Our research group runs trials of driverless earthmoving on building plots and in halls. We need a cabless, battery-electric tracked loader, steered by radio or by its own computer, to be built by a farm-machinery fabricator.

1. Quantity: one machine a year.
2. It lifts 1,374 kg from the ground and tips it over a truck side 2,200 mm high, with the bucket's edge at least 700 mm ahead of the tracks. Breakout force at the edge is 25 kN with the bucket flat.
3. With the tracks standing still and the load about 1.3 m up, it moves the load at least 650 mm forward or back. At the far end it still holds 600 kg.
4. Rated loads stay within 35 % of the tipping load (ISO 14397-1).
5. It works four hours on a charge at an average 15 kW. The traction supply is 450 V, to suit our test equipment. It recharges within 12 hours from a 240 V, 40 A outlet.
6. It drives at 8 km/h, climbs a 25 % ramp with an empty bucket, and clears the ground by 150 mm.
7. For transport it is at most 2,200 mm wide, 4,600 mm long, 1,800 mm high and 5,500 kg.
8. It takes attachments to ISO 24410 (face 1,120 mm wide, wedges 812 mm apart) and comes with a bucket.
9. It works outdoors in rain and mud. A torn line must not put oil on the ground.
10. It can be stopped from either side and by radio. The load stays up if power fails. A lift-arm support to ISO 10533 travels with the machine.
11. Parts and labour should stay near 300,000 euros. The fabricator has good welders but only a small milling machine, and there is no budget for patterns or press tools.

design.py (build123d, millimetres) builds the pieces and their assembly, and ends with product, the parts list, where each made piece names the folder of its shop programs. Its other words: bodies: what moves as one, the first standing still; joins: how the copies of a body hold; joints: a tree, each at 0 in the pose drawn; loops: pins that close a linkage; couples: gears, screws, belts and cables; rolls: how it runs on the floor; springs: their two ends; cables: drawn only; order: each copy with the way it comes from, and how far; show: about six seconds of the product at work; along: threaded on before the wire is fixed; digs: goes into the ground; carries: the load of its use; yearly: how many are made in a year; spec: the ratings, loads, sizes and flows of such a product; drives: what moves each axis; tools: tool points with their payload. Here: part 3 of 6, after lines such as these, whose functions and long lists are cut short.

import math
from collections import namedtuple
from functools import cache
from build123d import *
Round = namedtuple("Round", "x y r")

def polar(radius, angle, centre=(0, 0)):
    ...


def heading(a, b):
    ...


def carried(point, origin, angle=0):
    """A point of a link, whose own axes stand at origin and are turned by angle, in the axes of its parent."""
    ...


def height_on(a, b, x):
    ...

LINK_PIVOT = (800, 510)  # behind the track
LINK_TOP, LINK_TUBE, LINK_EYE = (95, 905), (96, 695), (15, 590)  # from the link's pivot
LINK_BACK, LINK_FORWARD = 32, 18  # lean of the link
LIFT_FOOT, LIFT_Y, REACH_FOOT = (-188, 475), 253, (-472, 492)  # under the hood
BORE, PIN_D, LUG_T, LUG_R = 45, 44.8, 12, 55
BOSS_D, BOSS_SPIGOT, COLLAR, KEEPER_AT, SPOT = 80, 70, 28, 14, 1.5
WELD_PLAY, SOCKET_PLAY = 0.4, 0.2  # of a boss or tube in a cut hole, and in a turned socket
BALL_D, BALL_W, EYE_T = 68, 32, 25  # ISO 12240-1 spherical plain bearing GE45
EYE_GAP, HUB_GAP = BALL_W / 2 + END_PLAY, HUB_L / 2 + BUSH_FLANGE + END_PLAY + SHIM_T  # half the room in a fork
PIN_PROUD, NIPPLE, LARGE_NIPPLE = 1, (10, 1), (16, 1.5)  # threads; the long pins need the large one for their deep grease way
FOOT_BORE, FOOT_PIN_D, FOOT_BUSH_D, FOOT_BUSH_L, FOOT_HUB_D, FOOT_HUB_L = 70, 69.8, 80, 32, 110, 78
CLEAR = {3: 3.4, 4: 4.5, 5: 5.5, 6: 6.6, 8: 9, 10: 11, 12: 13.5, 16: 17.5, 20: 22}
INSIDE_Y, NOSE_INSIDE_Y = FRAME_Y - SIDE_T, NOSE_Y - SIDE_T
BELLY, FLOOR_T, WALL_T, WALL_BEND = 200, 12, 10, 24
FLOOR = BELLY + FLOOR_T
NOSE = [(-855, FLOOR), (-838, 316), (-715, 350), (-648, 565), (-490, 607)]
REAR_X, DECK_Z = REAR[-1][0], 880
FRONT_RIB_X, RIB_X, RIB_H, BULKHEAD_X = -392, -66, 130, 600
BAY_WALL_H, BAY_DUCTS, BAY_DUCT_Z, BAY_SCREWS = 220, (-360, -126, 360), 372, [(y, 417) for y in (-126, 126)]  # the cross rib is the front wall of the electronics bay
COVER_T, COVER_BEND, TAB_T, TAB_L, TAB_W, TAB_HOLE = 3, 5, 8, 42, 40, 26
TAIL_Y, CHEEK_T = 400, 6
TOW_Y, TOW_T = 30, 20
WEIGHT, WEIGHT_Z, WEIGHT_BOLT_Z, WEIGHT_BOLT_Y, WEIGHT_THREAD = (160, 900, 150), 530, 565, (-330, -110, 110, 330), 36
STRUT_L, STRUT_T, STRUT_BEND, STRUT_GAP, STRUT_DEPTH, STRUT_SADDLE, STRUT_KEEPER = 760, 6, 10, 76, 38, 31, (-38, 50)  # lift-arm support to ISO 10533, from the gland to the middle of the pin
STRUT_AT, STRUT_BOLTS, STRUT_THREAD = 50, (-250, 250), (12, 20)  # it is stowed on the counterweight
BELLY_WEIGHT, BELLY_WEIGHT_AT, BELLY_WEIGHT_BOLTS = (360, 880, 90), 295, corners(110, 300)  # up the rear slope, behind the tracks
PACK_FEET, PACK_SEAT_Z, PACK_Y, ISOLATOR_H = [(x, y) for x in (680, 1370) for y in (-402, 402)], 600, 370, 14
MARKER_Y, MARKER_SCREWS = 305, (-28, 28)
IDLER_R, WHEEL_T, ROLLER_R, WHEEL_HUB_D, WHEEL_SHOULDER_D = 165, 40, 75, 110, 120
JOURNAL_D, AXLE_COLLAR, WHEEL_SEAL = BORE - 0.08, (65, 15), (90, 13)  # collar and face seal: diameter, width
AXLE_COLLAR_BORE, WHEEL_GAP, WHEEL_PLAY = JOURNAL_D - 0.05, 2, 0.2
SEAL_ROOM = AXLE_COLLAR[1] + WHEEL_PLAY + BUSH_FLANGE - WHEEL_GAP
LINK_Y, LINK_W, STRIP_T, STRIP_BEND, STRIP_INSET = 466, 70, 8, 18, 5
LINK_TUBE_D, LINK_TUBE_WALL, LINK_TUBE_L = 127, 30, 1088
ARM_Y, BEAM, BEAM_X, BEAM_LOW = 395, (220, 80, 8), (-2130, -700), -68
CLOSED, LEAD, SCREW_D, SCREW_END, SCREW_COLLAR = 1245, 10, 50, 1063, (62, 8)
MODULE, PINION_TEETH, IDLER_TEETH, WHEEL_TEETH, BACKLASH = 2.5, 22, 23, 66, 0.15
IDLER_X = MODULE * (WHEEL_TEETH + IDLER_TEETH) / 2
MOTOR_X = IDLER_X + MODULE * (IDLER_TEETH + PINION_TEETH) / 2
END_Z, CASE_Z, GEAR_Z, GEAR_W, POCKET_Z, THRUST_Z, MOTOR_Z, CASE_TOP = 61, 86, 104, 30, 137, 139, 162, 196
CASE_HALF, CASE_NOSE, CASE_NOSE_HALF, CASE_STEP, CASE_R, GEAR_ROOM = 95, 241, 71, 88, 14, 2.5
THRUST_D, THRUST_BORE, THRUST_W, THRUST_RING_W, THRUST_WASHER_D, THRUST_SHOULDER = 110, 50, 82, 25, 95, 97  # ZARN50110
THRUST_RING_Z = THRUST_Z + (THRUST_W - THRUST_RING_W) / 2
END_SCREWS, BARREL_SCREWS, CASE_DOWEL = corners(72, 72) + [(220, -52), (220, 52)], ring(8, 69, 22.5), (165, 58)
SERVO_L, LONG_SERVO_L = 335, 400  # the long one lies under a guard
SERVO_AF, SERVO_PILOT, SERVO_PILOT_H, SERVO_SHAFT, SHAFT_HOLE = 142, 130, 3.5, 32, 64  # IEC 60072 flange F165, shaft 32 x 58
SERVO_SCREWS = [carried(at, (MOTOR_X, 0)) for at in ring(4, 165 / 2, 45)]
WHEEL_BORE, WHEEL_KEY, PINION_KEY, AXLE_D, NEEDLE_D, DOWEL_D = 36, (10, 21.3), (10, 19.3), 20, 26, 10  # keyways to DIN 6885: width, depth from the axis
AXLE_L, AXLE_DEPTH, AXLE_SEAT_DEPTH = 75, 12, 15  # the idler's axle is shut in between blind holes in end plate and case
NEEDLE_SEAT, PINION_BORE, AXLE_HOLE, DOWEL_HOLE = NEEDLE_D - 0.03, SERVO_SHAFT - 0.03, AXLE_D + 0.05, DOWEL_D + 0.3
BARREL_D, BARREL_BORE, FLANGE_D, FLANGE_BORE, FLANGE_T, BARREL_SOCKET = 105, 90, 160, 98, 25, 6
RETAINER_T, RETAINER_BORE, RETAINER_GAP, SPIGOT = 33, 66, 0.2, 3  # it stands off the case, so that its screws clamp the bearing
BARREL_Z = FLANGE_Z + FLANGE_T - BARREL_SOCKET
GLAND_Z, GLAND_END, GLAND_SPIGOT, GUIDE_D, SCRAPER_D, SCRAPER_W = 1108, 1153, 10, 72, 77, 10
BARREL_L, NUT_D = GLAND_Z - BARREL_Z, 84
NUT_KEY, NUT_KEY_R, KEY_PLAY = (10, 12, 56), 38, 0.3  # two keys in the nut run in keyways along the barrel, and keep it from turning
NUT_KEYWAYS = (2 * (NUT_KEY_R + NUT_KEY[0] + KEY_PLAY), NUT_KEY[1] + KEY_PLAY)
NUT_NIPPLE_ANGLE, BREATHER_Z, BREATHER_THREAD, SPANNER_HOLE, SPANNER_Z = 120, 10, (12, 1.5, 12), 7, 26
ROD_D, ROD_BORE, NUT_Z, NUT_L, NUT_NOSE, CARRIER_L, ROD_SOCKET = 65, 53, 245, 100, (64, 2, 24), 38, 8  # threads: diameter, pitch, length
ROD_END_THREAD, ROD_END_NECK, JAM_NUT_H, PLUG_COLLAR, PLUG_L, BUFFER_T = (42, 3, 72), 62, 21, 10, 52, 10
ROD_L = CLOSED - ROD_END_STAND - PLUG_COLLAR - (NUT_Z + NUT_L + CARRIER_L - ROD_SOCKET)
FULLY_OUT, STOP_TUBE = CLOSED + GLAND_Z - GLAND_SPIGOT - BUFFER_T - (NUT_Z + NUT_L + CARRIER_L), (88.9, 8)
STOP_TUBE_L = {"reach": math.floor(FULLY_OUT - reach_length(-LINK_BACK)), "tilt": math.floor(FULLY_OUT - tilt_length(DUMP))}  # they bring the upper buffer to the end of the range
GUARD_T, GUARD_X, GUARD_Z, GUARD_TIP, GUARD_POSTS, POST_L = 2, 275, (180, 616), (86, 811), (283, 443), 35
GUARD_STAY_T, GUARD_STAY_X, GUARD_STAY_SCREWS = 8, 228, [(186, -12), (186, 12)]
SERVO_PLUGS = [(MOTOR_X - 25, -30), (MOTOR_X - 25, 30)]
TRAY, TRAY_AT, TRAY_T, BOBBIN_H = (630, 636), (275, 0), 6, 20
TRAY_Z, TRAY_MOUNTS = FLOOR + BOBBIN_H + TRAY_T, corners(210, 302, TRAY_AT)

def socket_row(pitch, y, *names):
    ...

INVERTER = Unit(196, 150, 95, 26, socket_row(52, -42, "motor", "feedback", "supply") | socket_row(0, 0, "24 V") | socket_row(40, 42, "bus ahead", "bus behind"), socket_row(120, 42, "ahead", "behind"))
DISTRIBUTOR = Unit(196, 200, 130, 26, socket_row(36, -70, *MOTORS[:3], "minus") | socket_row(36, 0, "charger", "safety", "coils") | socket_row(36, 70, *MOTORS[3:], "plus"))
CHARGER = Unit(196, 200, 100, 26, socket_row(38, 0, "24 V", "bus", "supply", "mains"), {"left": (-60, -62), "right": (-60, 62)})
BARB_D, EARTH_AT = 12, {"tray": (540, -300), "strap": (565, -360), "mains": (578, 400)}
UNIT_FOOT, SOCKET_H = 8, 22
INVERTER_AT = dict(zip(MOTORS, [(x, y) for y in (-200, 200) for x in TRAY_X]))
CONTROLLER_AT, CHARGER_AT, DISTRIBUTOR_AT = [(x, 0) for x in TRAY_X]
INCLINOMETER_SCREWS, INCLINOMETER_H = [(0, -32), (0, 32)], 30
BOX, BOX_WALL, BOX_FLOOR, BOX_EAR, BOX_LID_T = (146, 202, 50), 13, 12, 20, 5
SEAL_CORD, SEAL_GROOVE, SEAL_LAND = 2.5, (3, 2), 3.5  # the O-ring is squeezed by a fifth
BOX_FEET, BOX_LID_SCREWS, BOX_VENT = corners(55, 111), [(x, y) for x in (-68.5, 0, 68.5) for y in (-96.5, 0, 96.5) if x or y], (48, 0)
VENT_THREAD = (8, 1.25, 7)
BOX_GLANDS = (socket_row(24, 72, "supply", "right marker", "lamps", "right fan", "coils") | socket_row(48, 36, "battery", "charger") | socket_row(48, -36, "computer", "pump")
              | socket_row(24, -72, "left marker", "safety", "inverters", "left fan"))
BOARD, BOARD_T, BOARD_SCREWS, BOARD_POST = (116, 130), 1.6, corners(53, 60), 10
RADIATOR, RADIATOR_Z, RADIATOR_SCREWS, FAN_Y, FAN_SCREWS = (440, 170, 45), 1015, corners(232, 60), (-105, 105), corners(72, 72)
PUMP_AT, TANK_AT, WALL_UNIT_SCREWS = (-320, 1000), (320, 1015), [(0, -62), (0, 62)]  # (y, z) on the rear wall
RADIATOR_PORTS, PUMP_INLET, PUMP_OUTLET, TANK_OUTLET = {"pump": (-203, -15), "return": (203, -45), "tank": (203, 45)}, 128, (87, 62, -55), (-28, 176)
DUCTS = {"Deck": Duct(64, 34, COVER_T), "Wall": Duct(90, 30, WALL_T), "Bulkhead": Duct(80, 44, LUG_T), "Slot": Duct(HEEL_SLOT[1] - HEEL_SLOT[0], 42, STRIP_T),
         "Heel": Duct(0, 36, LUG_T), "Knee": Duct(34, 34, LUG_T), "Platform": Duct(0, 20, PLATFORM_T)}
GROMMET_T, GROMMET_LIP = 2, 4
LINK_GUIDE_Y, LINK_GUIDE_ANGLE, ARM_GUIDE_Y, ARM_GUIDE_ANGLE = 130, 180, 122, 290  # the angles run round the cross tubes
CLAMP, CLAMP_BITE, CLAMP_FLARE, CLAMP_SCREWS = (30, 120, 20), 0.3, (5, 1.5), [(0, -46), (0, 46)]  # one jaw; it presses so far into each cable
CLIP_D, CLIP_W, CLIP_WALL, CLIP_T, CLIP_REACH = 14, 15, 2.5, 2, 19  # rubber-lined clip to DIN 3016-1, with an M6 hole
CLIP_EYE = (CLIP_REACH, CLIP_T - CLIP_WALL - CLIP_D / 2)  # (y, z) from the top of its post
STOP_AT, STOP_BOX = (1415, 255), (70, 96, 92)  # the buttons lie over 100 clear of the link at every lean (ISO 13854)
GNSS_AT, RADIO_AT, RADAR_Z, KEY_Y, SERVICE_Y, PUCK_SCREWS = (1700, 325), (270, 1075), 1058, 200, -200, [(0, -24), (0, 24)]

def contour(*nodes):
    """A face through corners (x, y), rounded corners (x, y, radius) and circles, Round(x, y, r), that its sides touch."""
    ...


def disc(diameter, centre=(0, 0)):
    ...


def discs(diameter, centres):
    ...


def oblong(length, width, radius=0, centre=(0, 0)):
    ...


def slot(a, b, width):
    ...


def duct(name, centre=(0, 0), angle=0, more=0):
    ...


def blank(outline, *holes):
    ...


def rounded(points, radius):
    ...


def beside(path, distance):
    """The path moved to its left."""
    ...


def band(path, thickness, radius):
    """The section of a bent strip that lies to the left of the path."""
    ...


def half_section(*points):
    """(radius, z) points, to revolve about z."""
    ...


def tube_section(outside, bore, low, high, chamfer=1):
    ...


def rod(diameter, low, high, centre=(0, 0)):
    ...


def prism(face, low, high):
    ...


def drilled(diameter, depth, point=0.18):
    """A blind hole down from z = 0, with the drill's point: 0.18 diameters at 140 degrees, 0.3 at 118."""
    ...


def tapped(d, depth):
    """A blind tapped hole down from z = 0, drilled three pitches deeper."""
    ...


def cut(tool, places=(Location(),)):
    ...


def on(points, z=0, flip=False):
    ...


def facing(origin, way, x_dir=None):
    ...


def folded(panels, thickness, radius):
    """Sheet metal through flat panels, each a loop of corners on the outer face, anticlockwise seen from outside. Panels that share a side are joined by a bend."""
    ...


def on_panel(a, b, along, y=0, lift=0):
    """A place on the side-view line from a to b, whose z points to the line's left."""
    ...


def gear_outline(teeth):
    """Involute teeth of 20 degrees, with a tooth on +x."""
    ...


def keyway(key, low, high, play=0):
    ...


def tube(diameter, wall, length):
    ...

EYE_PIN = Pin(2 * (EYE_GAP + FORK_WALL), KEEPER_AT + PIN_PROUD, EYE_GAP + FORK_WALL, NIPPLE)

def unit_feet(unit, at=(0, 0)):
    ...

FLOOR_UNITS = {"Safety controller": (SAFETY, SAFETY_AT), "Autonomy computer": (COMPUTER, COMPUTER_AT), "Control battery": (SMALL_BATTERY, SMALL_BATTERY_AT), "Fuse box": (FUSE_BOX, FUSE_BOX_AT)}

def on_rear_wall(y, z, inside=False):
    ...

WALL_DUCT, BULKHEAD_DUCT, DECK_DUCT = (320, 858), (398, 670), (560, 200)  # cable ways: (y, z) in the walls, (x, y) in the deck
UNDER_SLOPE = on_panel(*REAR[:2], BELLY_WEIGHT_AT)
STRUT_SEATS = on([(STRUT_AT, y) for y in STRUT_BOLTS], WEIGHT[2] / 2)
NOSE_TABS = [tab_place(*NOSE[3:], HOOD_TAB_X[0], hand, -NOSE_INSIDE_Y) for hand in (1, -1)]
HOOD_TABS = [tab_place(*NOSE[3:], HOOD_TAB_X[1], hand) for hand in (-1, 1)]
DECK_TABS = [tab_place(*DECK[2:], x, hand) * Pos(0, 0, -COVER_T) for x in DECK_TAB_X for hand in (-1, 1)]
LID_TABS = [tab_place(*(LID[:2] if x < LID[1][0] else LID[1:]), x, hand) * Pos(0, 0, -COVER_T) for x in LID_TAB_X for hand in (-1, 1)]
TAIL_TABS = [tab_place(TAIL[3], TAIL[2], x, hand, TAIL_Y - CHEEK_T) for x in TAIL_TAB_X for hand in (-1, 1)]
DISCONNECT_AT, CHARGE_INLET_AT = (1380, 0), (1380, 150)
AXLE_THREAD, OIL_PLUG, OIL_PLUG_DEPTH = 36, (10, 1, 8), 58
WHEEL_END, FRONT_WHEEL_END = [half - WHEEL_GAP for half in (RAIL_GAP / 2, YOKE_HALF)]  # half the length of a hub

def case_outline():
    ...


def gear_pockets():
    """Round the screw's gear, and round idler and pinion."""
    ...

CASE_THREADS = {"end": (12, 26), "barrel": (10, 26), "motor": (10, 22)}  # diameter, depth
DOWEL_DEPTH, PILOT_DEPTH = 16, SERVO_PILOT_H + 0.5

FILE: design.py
def make_gear_case():
    with BuildPart() as p:
        add(prism(case_outline(), CASE_Z, CASE_TOP))
        cut(prism(oblong(400, 400, centre=(CASE_STEP + 200, 0)), MOTOR_Z, CASE_TOP))
        cut([prism(pocket, CASE_Z, POCKET_Z) for pocket in gear_pockets()])
        cut([rod(THRUST_SHOULDER, POCKET_Z, THRUST_RING_Z), rod(THRUST_D, THRUST_RING_Z, CASE_TOP), rod(AXLE_D, POCKET_Z, POCKET_Z + AXLE_SEAT_DEPTH, (IDLER_X, 0))])
        cut([rod(SHAFT_HOLE, POCKET_Z, MOTOR_Z, (MOTOR_X, 0)), rod(SERVO_PILOT, MOTOR_Z - PILOT_DEPTH, MOTOR_Z, (MOTOR_X, 0))])
        cut(tapped(*CASE_THREADS["end"]), on(END_SCREWS, CASE_Z, True))
        cut(drilled(DOWEL_D, DOWEL_DEPTH), on([CASE_DOWEL], CASE_Z, True))
        cut(tapped(*CASE_THREADS["barrel"]), on(BARREL_SCREWS, CASE_TOP))
        cut(tapped(*CASE_THREADS["motor"]), on(SERVO_SCREWS, MOTOR_Z))
    return p.part


GEAR_HUB_D, IDLER_HUB_D = 64, 40
IDLER_ENDS = (CASE_Z + 0.3 - GEAR_Z, POCKET_Z - 0.3 - GEAR_Z)


def make_screw_gear():
    with BuildPart() as p:
        extrude(gear_outline(WHEEL_TEETH), GEAR_W, (0, 0, 1))
        add(rod(GEAR_HUB_D, GEAR_W, THRUST_Z - GEAR_Z))
        cut([rod(WHEEL_BORE, 0, THRUST_Z - GEAR_Z), keyway(WHEEL_KEY, 0, THRUST_Z - GEAR_Z)])
    return p.part


def make_idler_gear():
    with BuildPart() as p:
        extrude(gear_outline(IDLER_TEETH), GEAR_W, (0, 0, 1))
        add(rod(IDLER_HUB_D, *IDLER_ENDS))
        cut(rod(NEEDLE_SEAT, *IDLER_ENDS))
    return p.part


def make_motor_pinion():
    """It is warmed and shrunk onto the keyed shaft, so that no pressing force goes through the motor's bearings."""
    with BuildPart() as p:
        extrude(gear_outline(PINION_TEETH), GEAR_W, (0, 0, 1))
        cut([rod(PINION_BORE, 0, GEAR_W), keyway(PINION_KEY, 0, GEAR_W)])
    return p.part


def make_bearing_retainer():
    """A cup over the thrust bearing: one spigot clamps its outer ring, the other centres the barrel and carries the buffer."""
    nose, room, top = THRUST_RING_Z + THRUST_RING_W - CASE_TOP, THRUST_Z + THRUST_W + 1 - CASE_TOP, RETAINER_T + SPIGOT
    r, cup, s, b, R = RETAINER_BORE / 2, THRUST_SHOULDER / 2, THRUST_D / 2 - 0.03, FLANGE_BORE / 2 - 0.05, FLANGE_D / 2
    with BuildPart() as p:
        revolve(half_section((cup, nose), (s - 0.5, nose), (s, nose + 0.5), (s, RETAINER_GAP), (R, RETAINER_GAP), (R, RETAINER_T), (b, RETAINER_T), (b, top - 0.5), (b - 0.5, top), (r, top), (r, room), (cup, room)), Axis.Z)
        cut(rod(CLEAR[10], 0, RETAINER_T), on(BARREL_SCREWS))
    return p.part


BREATHER_SEAT = facing((0, FLANGE_D / 2, BREATHER_Z), (0, 1, 0))  # each stroke draws or blows 32 l/min through it
NUT_NIPPLE = Rot(0, 0, NUT_NIPPLE_ANGLE) * facing((BARREL_D / 2, 0, NUT_Z + NUT_L / 2 - BARREL_Z), (1, 0, 0))  # it greases the nut with the rod drawn in
SPANNER_SEATS = [facing((hand * NUT_D / 2, 0, SPANNER_Z), (hand, 0, 0)) for hand in (-1, 1)]


def make_barrel_flange():
    r, R, socket, seat = FLANGE_BORE / 2, FLANGE_D / 2, (BARREL_D + SOCKET_PLAY) / 2, FLANGE_T - BARREL_SOCKET
    d, pitch, depth = BREATHER_THREAD
    with BuildPart() as p:
        revolve(half_section((r + 1, 0), (R, 0), (R, FLANGE_T - 1), (R - 1, FLANGE_T), (socket, FLANGE_T), (socket, seat), (r, seat), (r, 1)), Axis.Z)
        cut(rod(CLEAR[10], 0, FLANGE_T), on(BARREL_SCREWS))
        cut([rod(d, -depth, 1), rod(d - pitch, r - R - 1, 0)], [BREATHER_SEAT])
    return p.part


def make_barrel():
    wall = (BARREL_D - BARREL_BORE) / 2
    with BuildPart() as p:
        extrude(blank(disc(BARREL_D), disc(BARREL_BORE)), BARREL_L)
        cut(prism(oblong(*NUT_KEYWAYS), 0, BARREL_L))
        cut(rod(NIPPLE[0], -wall - 1, 1), [NUT_NIPPLE])
    return p.part


def make_nut_key():
    with BuildPart() as p:
        Box(*NUT_KEY, align=(Align.CENTER, Align.CENTER, Align.MIN))
    return p.part


def make_gland():
    r, s, R, top = GUIDE_D / 2, BARREL_BORE / 2 - 0.1, BARREL_D / 2, GLAND_END - GLAND_Z
    with BuildPart() as p:
        revolve(half_section((r + 1, -GLAND_SPIGOT), (s - 1, -GLAND_SPIGOT), (s, 1 - GLAND_SPIGOT), (s, 0), (R, 0), (R, top - 4), (R - 4, top), (SCRAPER_D / 2 + 0.5, top), (SCRAPER_D / 2, top - 0.5),
                             (SCRAPER_D / 2, top - SCRAPER_W), (r, top - SCRAPER_W), (r, 1 - GLAND_SPIGOT)), Axis.Z)
    return p.part


def make_nut_carrier():
    """The two holes for the pin spanner also let the hollow rod breathe."""
    r, s, R, thread = NUT_NOSE[0] / 2, ROD_D / 2 + 0.1, NUT_D / 2, CARRIER_L - ROD_SOCKET
    with BuildPart() as p:
        revolve(half_section((r, 0), (R - 1, 0), (R, 1), (R, CARRIER_L - 1), (R - 1, CARRIER_L), (s, CARRIER_L), (s, thread), (r, thread)), Axis.Z)
        cut(rod(SPANNER_HOLE, r - R - 1, 1), SPANNER_SEATS)
    return p.part


def make_actuator_rod():
    return tube(ROD_D, (ROD_D - ROD_BORE) / 2, ROD_L)


def make_rod_plug():
    r, s, R = ROD_END_THREAD[0] / 2, ROD_BORE / 2 - 0.1, ROD_D / 2 - 0.5
    with BuildPart() as p:
        revolve(half_section((r, -PLUG_L), (s - 1, -PLUG_L), (s, 1 - PLUG_L), (s, -PLUG_COLLAR), (R, -PLUG_COLLAR), (R, -1), (R - 1, 0), (r, 0)), Axis.Z)
    return p.part


def make_rod_end():
    """Its origin is the middle of the ball, its shank points down."""
    with BuildPart() as p:
        extrude(Plane.XZ * contour(Round(0, 0, 52), (-26, -ROD_END_NECK), (26, -ROD_END_NECK)), 13.5, both=True)
        add([rod(54, -ROD_END_NECK, 4 - ROD_END_NECK), rod(ROD_END_THREAD[0], -ROD_END_NECK - ROD_END_THREAD[2], -ROD_END_NECK), Plane.XZ * rod(BORE + 10, -BALL_W / 2, BALL_W / 2)])
        cut(Plane.XZ * rod(BORE, -BALL_W, BALL_W))
    return p.part


def make_jam_nut():
    return hexagon_nut(65, ROD_END_THREAD[0], JAM_NUT_H)


def stop_tube(axis):
    return tube(*STOP_TUBE, STOP_TUBE_L[axis])


def make_reach_stop_tube():
    return stop_tube("reach")


def make_tilt_stop_tube():
    return stop_tube("tilt")


LOCK_NUT, KEY_SEAT = (33, 2, 16.5), facing((WHEEL_BORE / 2 - 5, 0, GEAR_Z + 18), (1, 0, 0), (0, 0, 1))
KEY_ENDS, KEY_H, KEY_SEAT_W = ((-11, 0), (11, 0)), 8, WHEEL_KEY[0] - 0.03  # the seat is cut to P9


def make_ball_screw():
    seat = THRUST_Z + THRUST_W
    collar = [(THRUST_BORE / 2, seat), (SCREW_COLLAR[0] / 2, seat), (SCREW_COLLAR[0] / 2, seat + SCREW_COLLAR[1]), (SCREW_D / 2, seat + SCREW_COLLAR[1])]
    with BuildPart() as p:
        revolve(half_section((0, GEAR_Z - LOCK_NUT[2]), (LOCK_NUT[0] / 2, GEAR_Z - LOCK_NUT[2]), (LOCK_NUT[0] / 2, GEAR_Z + 1), (WHEEL_BORE / 2, GEAR_Z + 1), (WHEEL_BORE / 2, THRUST_Z + 1), (THRUST_BORE / 2, THRUST_Z + 1),
                             *collar, (SCREW_D / 2, SCREW_END - 2), (SCREW_D / 2 - 2, SCREW_END), (0, SCREW_END)), Axis.Z)
        cut(prism(slot(*KEY_ENDS, KEY_SEAT_W), 0, KEY_H), [KEY_SEAT])
    return p.part


def make_screw_key():
    with BuildPart() as p:
        extrude(slot(*KEY_ENDS, WHEEL_KEY[0]), KEY_H, (0, 0, 1))
    return p.part


NUT_KEY_SEATS = [Rot(0, 0, angle) * Pos(NUT_KEY_R + NUT_KEY[0] / 2, 0, (NUT_L - NUT_KEY[2]) / 2) for angle in (0, 180)]


def make_ball_nut():
    """With two guide rings that run in the barrel, two key pockets between them, and two grooves that let the air by."""
    r, R, ring_r = SCREW_D / 2 + 0.05, NUT_D / 2, BARREL_BORE / 2 - 0.05
    guides = [n for z in (5, NUT_L - 20) for n in ((R, z), (ring_r, z), (ring_r, z + 15), (R, z + 15))]
    with BuildPart() as p:
        revolve(half_section((r, 0), (R, 0), *guides, (R, NUT_L), (NUT_NOSE[0] / 2, NUT_L), (NUT_NOSE[0] / 2, NUT_L + NUT_NOSE[2]), (r, NUT_L + NUT_NOSE[2])), Axis.Z)
        cut(Pos(0, 0, -0.2) * prism(oblong(NUT_KEY[0], NUT_KEY[1] + 0.1), 0, NUT_KEY[2] + 0.4), NUT_KEY_SEATS)
        cut([prism(oblong(12, 8, centre=(0, hand * (R + 3))), 0, NUT_L) for hand in (-1, 1)])
        cut(rod(5, -16, 0), [Pos(0, 0, BARREL_Z - NUT_Z) * NUT_NIPPLE])
    return p.part


THRUST_RACE_D = 60


def make_thrust_outer_ring():
    with BuildPart() as p:
        revolve(tube_section(THRUST_D, THRUST_RACE_D, (THRUST_W - THRUST_RING_W) / 2, (THRUST_W + THRUST_RING_W) / 2, 0.6), Axis.Z)
    return p.part


def make_thrust_inner_ring():
    """With both shaft washers and their rollers."""
    washer = (THRUST_W - THRUST_RING_W) / 2 - 0.02
    half = [(THRUST_BORE / 2, 0), (THRUST_WASHER_D / 2, 0), (THRUST_WASHER_D / 2, washer), (THRUST_RACE_D / 2 - 0.05, washer)]
    with BuildPart() as p:
        revolve(half_section(*half, *[(r, THRUST_W - z) for r, z in half[::-1]]), Axis.Z)
    return p.part


def hexagon_nut(across, thread, height):
    with BuildPart() as p:
        with BuildSketch():
            RegularPolygon(across / 2, 6, major_radius=False)
            Circle(thread / 2, mode=Mode.SUBTRACT)
        extrude(amount=height)
    return p.part


def make_lock_nut():
    """It preloads the thrust bearing and carries the actuator's whole pull, through the gear's hub."""
    return hexagon_nut(50, LOCK_NUT[0], LOCK_NUT[2])


def make_vent():
    with BuildPart() as p:
        with BuildSketch():
            RegularPolygon(6, 6, major_radius=False)
        extrude(amount=3)
        add([rod(VENT_THREAD[0], -VENT_THREAD[2], 0), rod(11, 3, 8)])
        cut(rod(4, -VENT_THREAD[2], 3))
    return p.part


def make_breather():
    d, _, depth = BREATHER_THREAD
    with BuildPart() as p:
        with BuildSketch():
            RegularPolygon(8.5, 6, major_radius=False)
        extrude(amount=5)
        add([rod(d, 3 - depth, 0), rod(22, 5, 20)])
        cut(rod(8, 3 - depth, 16))
    return p.part


def make_needle_bearing():
    return tube(NEEDLE_D, (NEEDLE_D - AXLE_D) / 2 - 0.02, GEAR_W)


def dowel(diameter, length):
    with BuildPart() as p:
        revolve(half_section((0, 0), (diameter / 2 - 0.5, 0), (diameter / 2, 1.5), (diameter / 2, length - 1.5), (diameter / 2 - 0.5, length), (0, length)), Axis.Z)
    return p.part


def make_rod_guide():
    return tube(GUIDE_D, (GUIDE_D - ROD_D) / 2 - 0.04, 40)


def make_rod_scraper():
    return tube(SCRAPER_D, (SCRAPER_D - ROD_D) / 2, SCRAPER_W)


def make_stroke_buffer():
    return tube(BARREL_BORE - 2, 8, BUFFER_T)


def servo_motor(length, guarded):
    """z = 0 is its flange; brake and encoder lie under the round cap."""
    R, cap = SERVO_AF / 2, length - 50
    with BuildPart() as p:
        extrude(blank(oblong(SERVO_AF, SERVO_AF, 12), *discs(CLEAR[10], [(x - MOTOR_X, y) for x, y in SERVO_SCREWS])), 16)
        for low, high, across in ((16, 50, R), (50, cap - 30, R - 3), (cap - 30, cap, R)):
            with BuildSketch(Plane.XY.offset(low)):
                RegularPolygon(across, 8, major_radius=False, rotation=22.5)
            extrude(amount=high - low)
        add([rod(SERVO_AF - 6, cap, length), rod(SERVO_PILOT - 0.04, -SERVO_PILOT_H, 0), *[rod(30, length, length + SOCKET_H, (x - MOTOR_X, y)) for x, y in SERVO_PLUGS]])
        if guarded:
            add([seat * rod(18, -10, 0) for seat in POST_SEATS])
            cut(rod(8, -16, 0), POST_SEATS)
            cut(rod(6, -16, 0), STAY_SEATS)
        cut([rod(86, 24.5, cap - 14.5), rod(40.1, -SERVO_PILOT_H, cap + 20.5)])
    return p.part


def servo_rotor(length):
    cap, seat = length - 50, GEAR_Z - MOTOR_Z
    with BuildPart() as p:
        revolve(half_section((0, seat), (SERVO_SHAFT / 2, seat), (SERVO_SHAFT / 2, 0), (20, 0), (20, 25), (42, 25), (42, cap - 15), (20, cap - 15), (20, cap + 20), (0, cap + 20)), Axis.Z)
        add(keyway(PINION_KEY, seat + 2, seat + GEAR_W - 2, 0.3))
    return p.part


POST_SEATS = [facing((GUARD_X - GUARD_T - POST_L - MOTOR_X, 0, z - MOTOR_Z), (1, 0, 0)) for z in GUARD_POSTS]
STAY_SEATS = on([(x - MOTOR_X, y) for x, y in GUARD_STAY_SCREWS], LONG_SERVO_L)
GUARD_SLOPE = (GUARD_X, GUARD_Z[1]), GUARD_TIP
GUARD_STAY_AT = 108  # of the third screw, up the slope


def make_actuator_guard():
    (low, high), top, side, shoulder, skirt = GUARD_Z, 46, 82, GUARD_X - 34, GUARD_X - 85
    panels = [[(GUARD_X, -top, low), (GUARD_X, top, low), (GUARD_X, top, high), (GUARD_X, -top, high)]]
    panels.append([(GUARD_X, -top, high), (GUARD_X, top, high), (GUARD_TIP[0], top - 14, GUARD_TIP[1]), (GUARD_TIP[0], 14 - top, GUARD_TIP[1])])
    for hand in (1, -1):
        bevel = [(GUARD_X, top, low), (shoulder, side, low), (shoulder, side, high - 18), (GUARD_X, top, high)]
        flank = [(shoulder, side, low), (skirt, side, low + 20), (skirt, side, high - 45), (shoulder, side, high - 18)]
        edge = [Vector(GUARD_X, top, high), Vector(GUARD_TIP[0], top - 14, GUARD_TIP[1])]
        out, along = Vector(-25, 32, -22), (edge[1] - edge[0]).normalized()
        cheek = [tuple(v) for v in (edge[0], edge[0] + out + along * 26, edge[1] + out * 0.6 - along * 10, edge[1])]
        panels += [[(x, hand * y, z) for x, y, z in loop[::hand]] for loop in (bevel, flank, cheek)]
    with BuildPart() as p:
        add(folded(panels, GUARD_T, 3))
        cut(rod(CLEAR[8], -GUARD_T - 1, 1), GUARD_SCREWS)
    return p.part


GUARD_SCREWS = [facing((GUARD_X, 0, z), (1, 0, 0)) for z in GUARD_POSTS] + [on_panel(*GUARD_SLOPE[::-1], math.dist(*GUARD_SLOPE) - GUARD_STAY_AT)]


def make_guard_stay():
    foot, under = MOTOR_Z + LONG_SERVO_L, beside(GUARD_SLOPE, GUARD_T)
    knee = (GUARD_STAY_X, height_on(*under, GUARD_STAY_X))
    with BuildPart() as p:
        extrude(Plane.XZ * band([(170, foot), (GUARD_STAY_X, foot), knee, polar(66, heading(*under), knee)], GUARD_STAY_T, 8), 22, both=True)
        cut(rod(CLEAR[6], foot, foot + GUARD_STAY_T), on(GUARD_STAY_SCREWS))
        cut(rod(8, -GUARD_T - GUARD_STAY_T - 1, 0), GUARD_SCREWS[2:])
    return p.part


def make_guard_post():
    with BuildPart() as p:
        with BuildSketch():
            RegularPolygon(6.5, 6, major_radius=False)
        extrude(amount=POST_L)
        add(rod(8, -12, 0))
        cut(rod(8, POST_L - 18, POST_L))
    return p.part


# ======== Electrics
TRAY_UNITS = [(INVERTER, at) for at in INVERTER_AT.values()] + [(CHARGER, CHARGER_AT), (DISTRIBUTOR, DISTRIBUTOR_AT)]

def make_tray():
    feet = [foot for unit, at in TRAY_UNITS for foot in unit_feet(unit, at)] + [carried(foot, CONTROLLER_AT) for foot in BOX_FEET]
    with BuildPart() as p:
        extrude(blank(oblong(*TRAY, 20, TRAY_AT), *discs(6, [*feet, EARTH_AT["tray"]]), *discs(CLEAR[8], TRAY_MOUNTS)), TRAY_T)
    return p.part


def make_bobbin():
    with BuildPart() as p:
        add([rod(30, 0, BOBBIN_H), rod(8, -10, 0)])
        cut(rod(8, BOBBIN_H - 12, BOBBIN_H))
    return p.part


def sealed_unit(unit):
    """A sealed case on a foot plate, with ribs down its sides, and keyed sockets and hose barbs on top."""
    with BuildPart() as p:
        extrude(blank(oblong(unit.length, unit.width, 8), *discs(CLEAR[6], unit_feet(unit))), UNIT_FOOT)
        extrude(oblong(unit.length - 40, unit.width - 16, 10), unit.height)
        add([prism(oblong(4, unit.width - 2, centre=(x, 0)), UNIT_FOOT, unit.height - 12) for x in range(-60, 61, 20)])
        add([rod(d, unit.height, unit.height + SOCKET_H, at) for d, spots in ((unit.plug, unit.sockets), (BARB_D, unit.ports)) for at in spots.values()])
    return p.part


PACK = [(628, 228), (888, 228), (1278, 518), (1448, 518), (1448, 846), (885, 846), (628, 742)]
PACK_SOCKETS = socket_row(90, 560, "earth", "minus", "bus", "plus", "mains")  # (y, z) on its front


def make_battery_pack():
    foot = PACK_SEAT_Z + ISOLATOR_H
    with BuildPart() as p:
        extrude(Plane.XZ * contour(*rounded(PACK, 14)), PACK_Y, both=True)
        add([prism(oblong(70, 64, 6, (x, y - math.copysign(6, y))), foot, foot + 14) for x, y in PACK_FEET])
        cut(rod(CLEAR[12], foot, foot + 14), on(PACK_FEET))
        add([facing((PACK[0][0], y, z), (-1, 0, 0)) * rod(44, 0, 12) for y, z in PACK_SOCKETS.values()])
        add([prism(oblong(76, 116, 10, DISCONNECT_AT), PACK[4][1], DECK_Z + 16), rod(68, PACK[4][1], DECK_Z + 12, CHARGE_INLET_AT)])
    return p.part


def make_isolator():
    return tube(52, 19.5, ISOLATOR_H)


def make_earth_lug():
    with BuildPart() as p:
        extrude(blank(contour(Round(0, 0, 7), (16, -4.5), (16, 4.5)), disc(6.4)), 2)
        add(facing((14, 0, 4.5), (1, 0, 0)) * rod(9, 0, 14))
    return p.part


def grommet(name):
    plate = DUCTS[name].plate
    lining, lip = [blank(duct(name, more=more), duct(name, more=-2 * GROMMET_T)) for more in (0, 2 * GROMMET_LIP)]
    with BuildPart() as p:
        add([prism(lip, -GROMMET_T, 0), prism(lining, 0, plate), prism(lip, plate, plate + GROMMET_T)])
    return p.part


BOX_POCKET_R, BOX_LID_THREAD, BOARD_THREAD = 9, (4, 12), (3, 6.5)


def box_foot():
    return oblong(BOX[0], BOX[1] + 2 * BOX_EAR, 8)


def box_pocket(more=0):
    return oblong(BOX[0] - 2 * (BOX_WALL - more), BOX[1] - 2 * (BOX_WALL - more), BOX_POCKET_R + more)


def make_controller_case():
    """Milled from the solid. The lid's screws lie outside the seal, and the spacers' holes are blind."""
    with BuildPart() as p:
        extrude(blank(box_foot(), *discs(CLEAR[6], BOX_FEET)), UNIT_FOOT)
        extrude(oblong(*BOX[:2]), BOX[2])
        cut(prism(box_pocket(), BOX_FLOOR, BOX[2]))
        cut(tapped(*BOX_LID_THREAD), on(BOX_LID_SCREWS, BOX[2]))
        cut(prism(blank(*[box_pocket(SEAL_LAND + hand * SEAL_GROOVE[0] / 2) for hand in (1, -1)]), BOX[2] - SEAL_GROOVE[1], BOX[2]))
        cut(tapped(*BOARD_THREAD), on(BOARD_SCREWS, BOX_FLOOR))
    return p.part


def make_controller_lid():
    with BuildPart() as p:
        extrude(blank(oblong(*BOX[:2], 3), *discs(CLEAR[4], BOX_LID_SCREWS), *discs(12, BOX_GLANDS.values()), disc(VENT_THREAD[0], BOX_VENT)), BOX_LID_T)
    return p.part


def make_lid_seal():
    path = box_pocket(SEAL_LAND).outer_wire()
    with BuildPart() as p:
        sweep(Plane(path.position_at(0), z_dir=path.tangent_at(0)) * disc(SEAL_CORD), path)
    return p.part


def make_controller_board():
    with BuildPart() as p:
        extrude(blank(oblong(*BOARD, 3), *discs(3.2, BOARD_SCREWS)), BOARD_T)
    return p.part


def make_board_spacer():
    with BuildPart() as p:
        with BuildSketch():
            RegularPolygon(2.75, 6, major_radius=False)
        extrude(amount=BOARD_POST)
        add(rod(3, -5, 0))
        cut(rod(3, BOARD_POST - 7, BOARD_POST))
    return p.part


def make_cable_gland():
    with BuildPart() as p:
        revolve(half_section((3.5, -8), (6, -8), (6, 5.5), (8.35, 5.5), (8.35, 16), (6, 22), (3.5, 22)), Axis.Z)
        with BuildSketch():
            RegularPolygon(7.5, 6, major_radius=False)
            Circle(3.5, mode=Mode.SUBTRACT)
        extrude(amount=3.5)
    return p.part


def make_radiator():
    with BuildPart() as p:
        extrude(blank(oblong(RADIATOR[0] + 44, RADIATOR[1] - 20, 6), *discs(CLEAR[6], RADIATOR_SCREWS)), UNIT_FOOT)
        extrude(oblong(*RADIATOR[:2], 6), RADIATOR[2])
        cut([prism(oblong(RADIATOR[0] - 80, 7, centre=(0, z)), 0, RADIATOR[2]) for z in range(-56, 57, 14)])
        add([rod(BARB_D, RADIATOR[2], RADIATOR[2] + SOCKET_H, at) for at in RADIATOR_PORTS.values()])
        cut(rod(4, RADIATOR[2] - 12, RADIATOR[2]), on([(y + a, b) for y in FAN_Y for a, b in FAN_SCREWS]))
    return p.part


def make_fan():
    with BuildPart() as p:
        extrude(blank(oblong(160, 160, 8), *discs(CLEAR[4], FAN_SCREWS)), 6)
        add(rod(158, 6, 40))
        cut([prism(contour(*[polar(r, k * 360 / 7 + a) for r, a in ((32, 0), (74, 8), (74, 40), (32, 32))]), 0, 40) for k in range(7)])
    return p.part


def wall_unit(section, *stubs):
    with BuildPart() as p:
        extrude(blank(slot(*WALL_UNIT_SCREWS, 30), *discs(CLEAR[6], WALL_UNIT_SCREWS)), UNIT_FOOT)
        revolve(half_section((0, 0), *section), Axis.Z)
        add(list(stubs))
    return p.part


def make_coolant_pump():
    return wall_unit([(36, 0), (36, 70), (44, 74), (44, 100), (BARB_D / 2, 108), (BARB_D / 2, PUMP_INLET), (0, PUMP_INLET)], facing((0, 0, PUMP_OUTLET[0]), (*polar(1, PUMP_OUTLET[2]), 0)) * rod(BARB_D, 40, PUMP_OUTLET[1]))


def make_coolant_tank():
    cap = facing((0, 0, 90), (0, 1, 0)) * rod(44, 40, 68)
    return wall_unit([(44, 0), (50, 6), (50, 150), (44, 156), (0, 156)], cap, rod(BARB_D, 150, TANK_OUTLET[1], (0, TANK_OUTLET[0])))


def seated(section):
    """A unit that two screws hold from under its cover."""
    with BuildPart() as p:
        add(section)
        cut(rod(6, 0, 14), on(PUCK_SCREWS))
    return p.part


def make_antenna():
    return seated(Solid.revolve(half_section((0, 0), (50, 0), (50, 20, 8), (30, 42, 20), (0, 42)), 360, Axis.Z))


def make_radar():
    return seated(prism(oblong(56, 130, 10), 0, 28))


def make_stop_box():
    return seated(prism(oblong(*STOP_BOX[:2], 8), 0, STOP_BOX[2]))


def make_key_switch():
    return seated([prism(oblong(44, 70, 8), 0, 24), rod(24, 24, 30), prism(oblong(24, 4), 30, 52)])


def make_service_socket():
    return seated([prism(oblong(44, 70, 8), 0, 16), rod(36, 16, 40)])


def make_inclinometer():
    with BuildPart() as p:
        extrude(blank(oblong(48, 80, 8), *discs(CLEAR[6], INCLINOMETER_SCREWS)), UNIT_FOOT)
        extrude(oblong(44, 44, 6), INCLINOMETER_H)
        add(rod(16, INCLINOMETER_H, INCLINOMETER_H + SOCKET_H))
    return p.part


def make_stop_collar():
    with BuildPart() as p:
        revolve(half_section((0, 0), (44, 0), (44, 14), (40, 18), (11, 18), (11, 6), (0, 6)), Axis.Z)
    return p.part


def make_stop_button():
    with BuildPart() as p:
        revolve(half_section((0, 6), (11, 6), (11, 26), (20, 26), (20, 38, 6), (0, 42)), Axis.Z)
    return p.part


def make_radio_antenna():
    with BuildPart() as p:
        revolve(half_section((0, -24), (6, -24), (6, 0), (24, 0), (24, 22, 14), (0, 26)), Axis.Z)
    return p.part


def make_m12_nut():
    return hexagon_nut(18, 12, 10.8)


def make_marker_lamp():
    with BuildPart() as p:
        extrude(oblong(84, 56, 6), 12, taper=20)
        cut([rod(CLEAR[6], 0, 12), rod(12, 6, 12)], on([(x, 0) for x in MARKER_SCREWS]))
    return p.part


# ======== Where each copy goes, what holds it, and the order of assembly
places, bodies, joins, screw_sizes = {}, {"frame": []}, [], {}
X, Y, Z = Vector(1, 0, 0), Vector(0, 1, 0), Vector(0, 0, 1)
SIDES = {"left": -1, "right": 1}


class Bench:
    """A sub-assembly with axes of its own. fit() places a copy, notes its joins and the way it comes from."""

    def __init__(self, name, body, at=Location()):
        self.name, self.body, self.at, self.steps = name, body, at, []

    def way(self, direction):
        return [round(c, 5) for c in (self.at * Pos(direction)).position - self.at.position]

    def copy(self, piece, place, body=None, **held):
        places.setdefault(piece, []).append(self.at * place)
        name = f"{piece}-{len(places[piece])}"
        bodies.setdefault(body or self.body, []).append(name)
        joins.extend([name, other, kind] for kind, others in held.items() for other in ([others] if isinstance(others, str) else others))
        return name

    def put(self, copies, way, travel):
        self.steps.append({"put": copies, "from": self.way(way), "travel": travel})

    def fit(self, piece, place, way=None, travel=300, body=None, **held):
        name = self.copy(piece, place, body, **held)
        self.put([name], way or (place * Pos(Z)).position - place.position, travel)
        return name

    def each(self, piece, spots, travel=120, body=None, **held):
        """Screws, bushes and the like: each comes along its own z."""
        return [self.fit(piece, place, None, travel, body, **held) for place in spots]

    def screws(self, standard, d, length, spots, body=None, room=5, lock="thread lock"):
        """All are locked; near clear plastics by a nylon patch, since thread lock cracks them."""
        name = f"{SCREW_KINDS[standard]} M{d}x{length} with {lock}"
        screw_sizes[name] = f"{standard} M{d}x{length}"
        return self.each(name, spots, length + room, body)

    def bench(self, name, body=None, at=Location()):
        return Bench(name, body or self.body, self.at * at)

    def mount(self, other, way, travel):
        self.steps.append({"group": other.name, "steps": other.steps})
        self.put(["@" + other.name], way, travel)

    def point(self, *xyz):
        return [round(c, 3) for c in (self.at * Pos(*xyz)).position]


SCREW_KINDS = {"ISO4017": "Hexagon bolt", "ISO4762": "Cap screw", "ISO7380": "Button screw"}


def posed(origin, angle=0, y=0):
    return Pos(origin[0], y, origin[1]) * Rot(0, -angle, 0)


def upright(hand, inside, thickness, at=(0, 0)):
    """For a plate drawn in side view, on one side of the machine, with its inboard face at that distance from the middle."""
    return Pos(at[0], -inside if hand < 0 else inside + thickness, at[1]) * Location(Plane.XZ)


def across(at, y, hand, turn=0):
    """For a round piece whose z points along y, toward that hand."""
    return facing((at[0], y, at[1]), (0, hand, 0), (math.cos(math.radians(turn)), 0, math.sin(math.radians(turn))))


def transverse(x, z):
    """For a plate across the machine, drawn in (y, z), with its front face at x."""
    return Pos(x, 0, z) * Location(Plane.YZ)


def lug(bench, piece, at, y, outward, keeper=None, middle=0, way=None, plate_at=None, **held):
    """A lug with its boss, whose collar points outward; y is the lug's face on the other side. keeper: the way the keeper bolt comes from."""
    plate = bench.fit(piece, Pos(0, middle, 0) * upright(outward, outward * y, LUG_T, at if plate_at is None else plate_at), way or Y * outward, 700, **held)
    boss(bench, plate, at, middle + y + outward * LUG_T, outward, keeper)
    return plate


def painted(bench, piece):
    """Bosses."""
    colour = {"frame": "Black", "carrier": "Black", "link": "Orange"}.get(bench.body)
    return f"{colour} {piece.lower()}" if colour else piece


def boss(bench, plate, at, y, outward, keeper=None):
    return bench.fit(painted(bench, "Plain boss" if keeper is None else "Keeper boss"), across(at, y, outward, keeper or 0), travel=30, weld=plate)


def bushes(bench, hub, at, y, half, piece="Bush"):
    return bench.each(piece, [across(at, y + hand * half, hand) for hand in (-1, 1)], 60, press=hub)


def shims(bench, at, y, way, body, half=HUB_GAP, piece="Shim pack"):
    """One each side of a hub, slid in before the pin."""
    for hand in (-1, 1):
        bench.fit(piece, across(at, y + hand * half, -hand), way, 130, body)


def pin_in(bench, piece, sizes, at, y, hand, keeper, body, collar=BOSS_D, bolt=(10, 80)):
    """The pin's tip lies at y, and it comes from that hand; a bolt through the keeper boss holds it."""
    place = across(at, y, hand, keeper)
    name = bench.fit(piece, place, travel=sizes.length + 2, body=body)
    bench.screws("ISO4762", *bolt, [place * facing((collar / 2 - SPOT, 0, sizes.keeper), X)], body)
    bench.each("Grease nipple" if sizes.nipple == NIPPLE else "Large grease nipple", [place * Pos(0, 0, sizes.length)], 60, body)
    return name


def then_away(step, *moves):
    """For a piece that comes into a narrow place: the further moves of its way out."""
    travel = step.pop("travel")
    step["path"] = [[round(c * travel, 3) for c in step.pop("from")], *moves]


def eye_pin(bench, at, keeper, body, y=0, hand=-1):
    return pin_in(bench, "Eye pin", EYE_PIN, at, y - hand * EYE_PIN.length / 2, hand, keeper, body)


def fork(bench, piece, at, keeper, gap=EYE_GAP, y=0, hand=-1, **more):
    """Two lugs; the pin comes from that hand, and the keeper is on the other."""
    return [lug(bench, piece, at, side * gap, side, keeper if side != hand else None, y, **more) for side in (-1, 1)]


def line_duct(bench, name, place):
    """Edge strip, pushed onto the plate's edge all round"""
    bench.steps.append({"put": [bench.copy(f"{name} grommet", place)], "in_place": "wound"})


def on_tube(centre, diameter, angle, y):
    """A place on a cross tube's skin, whose z points outward at that angle."""
    return posed(polar(diameter / 2, angle, centre), angle - 90, y)


def clamp_cables(bench, guide):
    """The cables are laid into the lower jaw at their length marks, and the screws draw the upper jaw down onto it, with 2 N m."""
    top = STRIP_T + 2 * CLAMP[2]
    outward = (guide * Pos(Z)).position - guide.position
    for piece, place in (("Cable clamp", Pos(0, 0, STRIP_T)), ("Cable clamp", Pos(0, 0, top) * Rot(0, 180, 0)), ("Clamp cover", Pos(0, 0, top))):
        bench.fit(piece, guide * place, outward, 30)
    bench.screws("ISO4762", 6, 50, [guide * spot for spot in on(CLAMP_SCREWS, top + COVER_T)], lock="nylon patch")


def clip_leads(bench, post, length):
    """Gives the clip's eye, with its x along the leads."""
    seat = post * Pos(0, 0, length)
    bench.fit("Cable clip", seat, travel=30)
    bench.screws("ISO4762", 6, 10, [seat * Pos(0, 0, CLIP_T)])
    return seat * Pos(0, *CLIP_EYE)


loader = Bench("loader", "frame")
joints, couples, loops, drives, springs = [], [], [], [], []


def joint(name, kind, parent, child, at, axis=(0, -1, 0), **more):
    joints.append({"name": name, "type": kind, "on": parent, "moves": child, "at": at, "axis": list(axis), **more})


# ---- Main frame: MAG welded, then line-bored and painted
tub = loader.bench("frame weldment")
floor = tub.fit("Floor", Pos(0, 0, BELLY))
walls = {hand: tub.fit(f"{side.title()} side plate", Location(), Y * hand, weld=floor) for side, hand in SIDES.items()}
both = list(walls.values())
rear = tub.fit("Rear plate", Location(), X, 800, weld=[floor, *both])
rib = tub.fit("Cross rib", transverse(RIB_X, FLOOR), Z, 800, weld=[floor, *both])
tub.fit("Bulkhead", transverse(BULKHEAD_X, FLOOR), Z, 800, weld=[floor, *both])
reach_lugs = fork(tub, "Reach foot lug", REACH_FOOT, 122, way=Z, weld=[floor, rib])
for hand, reach_lug in zip((-1, 1), reach_lugs):
    front_rib = tub.fit("Front rib", Pos(0, hand * (INSIDE_Y + EYE_GAP + LUG_T) / 2, 0) * transverse(FRONT_RIB_X, FLOOR), Z, 800, weld=[floor, walls[hand], reach_lug])
    fork(tub, "Lift foot lug", LIFT_FOOT, 170, y=hand * LIFT_Y, hand=hand, way=Z, weld=[floor, rib, front_rib])
    tub.fit("Link pivot boss", across(LINK_PIVOT, hand * INSIDE_Y, -hand, 90), travel=40, weld=walls[hand])
nose = tub.fit("Nose plate", Location(), -X, 500, weld=[floor, *both, *reach_lugs])
for hand in (-1, 1):
    tub.fit("Tow lug", posed(NOSE[0], heading(*NOSE[:2]) - 90) * upright(hand, TOW_Y, TOW_T, (0, -8)), -X, 100, weld=nose)
cheeks = {hand: tub.fit("Tail cheek", upright(hand, TAIL_Y - CHEEK_T, CHEEK_T), X, 100, weld=rear) for hand in (-1, 1)}
for x, y in PACK_FEET:
    tub.fit("Battery seat", Pos(x, y, PACK_SEAT_Z) * Rot(0, 0, 180 * (y < 0)), Y * -math.copysign(1, y), 50, weld=walls[math.copysign(1, y)])
for tabs, plates in ((NOSE_TABS, {-1: nose, 1: nose}), (HOOD_TABS + DECK_TABS + LID_TABS, walls), (TAIL_TABS, cheeks)):
    for place in tabs:
        hand = math.copysign(1, place.position.Y)
        tub.fit("Cover tab", place, Z if tabs is NOSE_TABS else Y * -hand, 50, weld=plates[hand])
loader.mount(tub, Z, 100)
loader.fit("Counterweight", Pos(REAR_X, 0, WEIGHT_Z), X)
loader.screws("ISO4017", 20, 40, [on_rear_wall(y, WEIGHT_BOLT_Z, True) for y in WEIGHT_BOLT_Y])
stowed = facing((REAR_X + STRUT_AT, (STRUT_L - STRUT_SADDLE) / 2, WEIGHT_Z + WEIGHT[2] / 2 + STRUT_DEPTH + STRUT_T), -Y, -Z)
loader.fit("Service strut", stowed, X, 200)
loader.screws("ISO4017", STRUT_THREAD[0], 20, [Pos(REAR_X, 0, WEIGHT_Z + STRUT_T) * seat for seat in STRUT_SEATS])
loader.screws("ISO4762", 10, 90, [stowed * facing((STRUT_KEEPER[0], STRUT_GAP / 2 + STRUT_T, STRUT_KEEPER[1]), Y)], lock="nylon patch")
loader.fit("Belly weight", UNDER_SLOPE, X * 0.6 - Z * 0.8, 100)
loader.screws("ISO4017", 20, 40, [UNDER_SLOPE * spot for spot in on(BELLY_WEIGHT_BOLTS, WALL_T)])
for hand in (-1, 1):
    line_duct(loader, "Wall", on_rear_wall(hand * WALL_DUCT[0], WALL_DUCT[1]) * Pos(0, 0, -WALL_T))
    line_duct(loader, "Bulkhead", facing((BULKHEAD_X, hand * BULKHEAD_DUCT[0], BULKHEAD_DUCT[1]), X, Z))
for y in BAY_DUCTS:
    line_duct(loader, "Bulkhead", facing((RIB_X, y, BAY_DUCT_Z), X, Y))


def lower_in(bench, piece, place):
    """What stands along a wall is let down in the middle of the bay, and moved out under the covers' tabs."""
    bench.fit(piece, place, travel=200 if bench is loader else 700)
    if bench is loader:
        then_away(bench.steps[-1], [0, -place.position.Y, 0], [0, 0, 500])


def bolt_down(bench, piece, unit, at, z):
    lower_in(bench, piece, Pos(*at, z))
    bench.screws("ISO4762", 6, 16, on(unit_feet(unit, at), z + UNIT_FOOT), lock="nylon patch")


for piece in ("Autonomy computer", "Fuse box"):  # these two lie under the track motors, and go in before them
    bolt_down(loader, piece, *FLOOR_UNITS[piece], FLOOR)

# ---- Link: two welded boxes on a cross tube
link = loader.bench("link weldment", "link", posed(LINK_PIVOT))
link_tube = link.fit("Link tube", across(LINK_TUBE, -LINK_TUBE_L / 2, 1))
fork(link, "Reach lug", LINK_EYE, 130, weld=link_tube)
LINK_GUIDE = on_tube(LINK_TUBE, LINK_TUBE_D, LINK_GUIDE_ANGLE, LINK_GUIDE_Y)
link.fit(painted(link, "Cable guide"), LINK_GUIDE, travel=50, weld=link_tube)
for hand in (-1, 1):
    lug(link, "Link fork lug", LINK_TOP, hand * (ARM_Y - HUB_GAP), -hand, 20, way=Y * hand, weld=link_tube)
    inner = link.fit("Link plate", upright(hand, LINK_Y, LUG_T), Y * hand, weld=link_tube)
    strips = [link.fit(f"Link {end} strip", upright(hand, LINK_Y + LUG_T, LINK_W - 2 * LUG_T), Y * hand, weld=inner) for end in ("front", "rear")]
    outer = link.fit("Link plate", upright(hand, LINK_Y + LINK_W - LUG_T, LUG_T), Y * hand, weld=[link_tube, *strips])
    link.fit(painted(link, "Pin sleeve"), across(LINK_TOP, hand * (ARM_Y + HUB_GAP), hand), weld=[inner, outer])
    link.fit("Link hub", across((0, 0), hand * (LINK_Y + LINK_W / 2), hand), weld=[inner, outer])
for k, hand in enumerate((-1, 1), 1):
    bushes(link, f"Link hub-{k}", (0, 0), hand * (LINK_Y + LINK_W / 2), FOOT_HUB_L / 2, "Link bush")
joint("link", "hinge", "frame", "link", link.point(0, 0, 0), range=[-LINK_BACK, LINK_FORWARD])


# ---- Undercarriages
def wheel(rails, name, at, y, hub, axle_piece="Axle", half=WHEEL_END):
    """An idler or roller with its axle in it: two bushes that run in oil, between two face seals."""
    unit = rails.bench(name, name)
    core = unit.fit(hub, across(at, y, 1))
    tyre = core if hub == "Roller" else unit.fit("Idler wheel", across(at, y - WHEEL_T / 2, 1), weld=core)
    bushes(unit, core, at, y, half - SEAL_ROOM, "Wheel bush")
    outward, end = math.copysign(1, y), half + WHEEL_GAP
    shaft = unit.fit(axle_piece, across(at, y, outward, 90), body="frame")
    unit.each("Axle collar", [across(at, y + k * end, k) for k in (-1, 1)], 20, "frame", press=shaft)
    unit.each("Wheel seal", [across(at, y + k * (half - WHEEL_SEAL[1]), k) for k in (-1, 1)], 20, press=core)
    unit.fit("Oil plug", across(at, y + outward * (end + OIL_PLUG[2] + 2 - OIL_PLUG_DEPTH), outward), travel=OIL_PLUG_DEPTH, body="frame")
    joint(name, "hinge", "frame", name, unit.point(at[0], y, at[1]))
    return unit, tyre
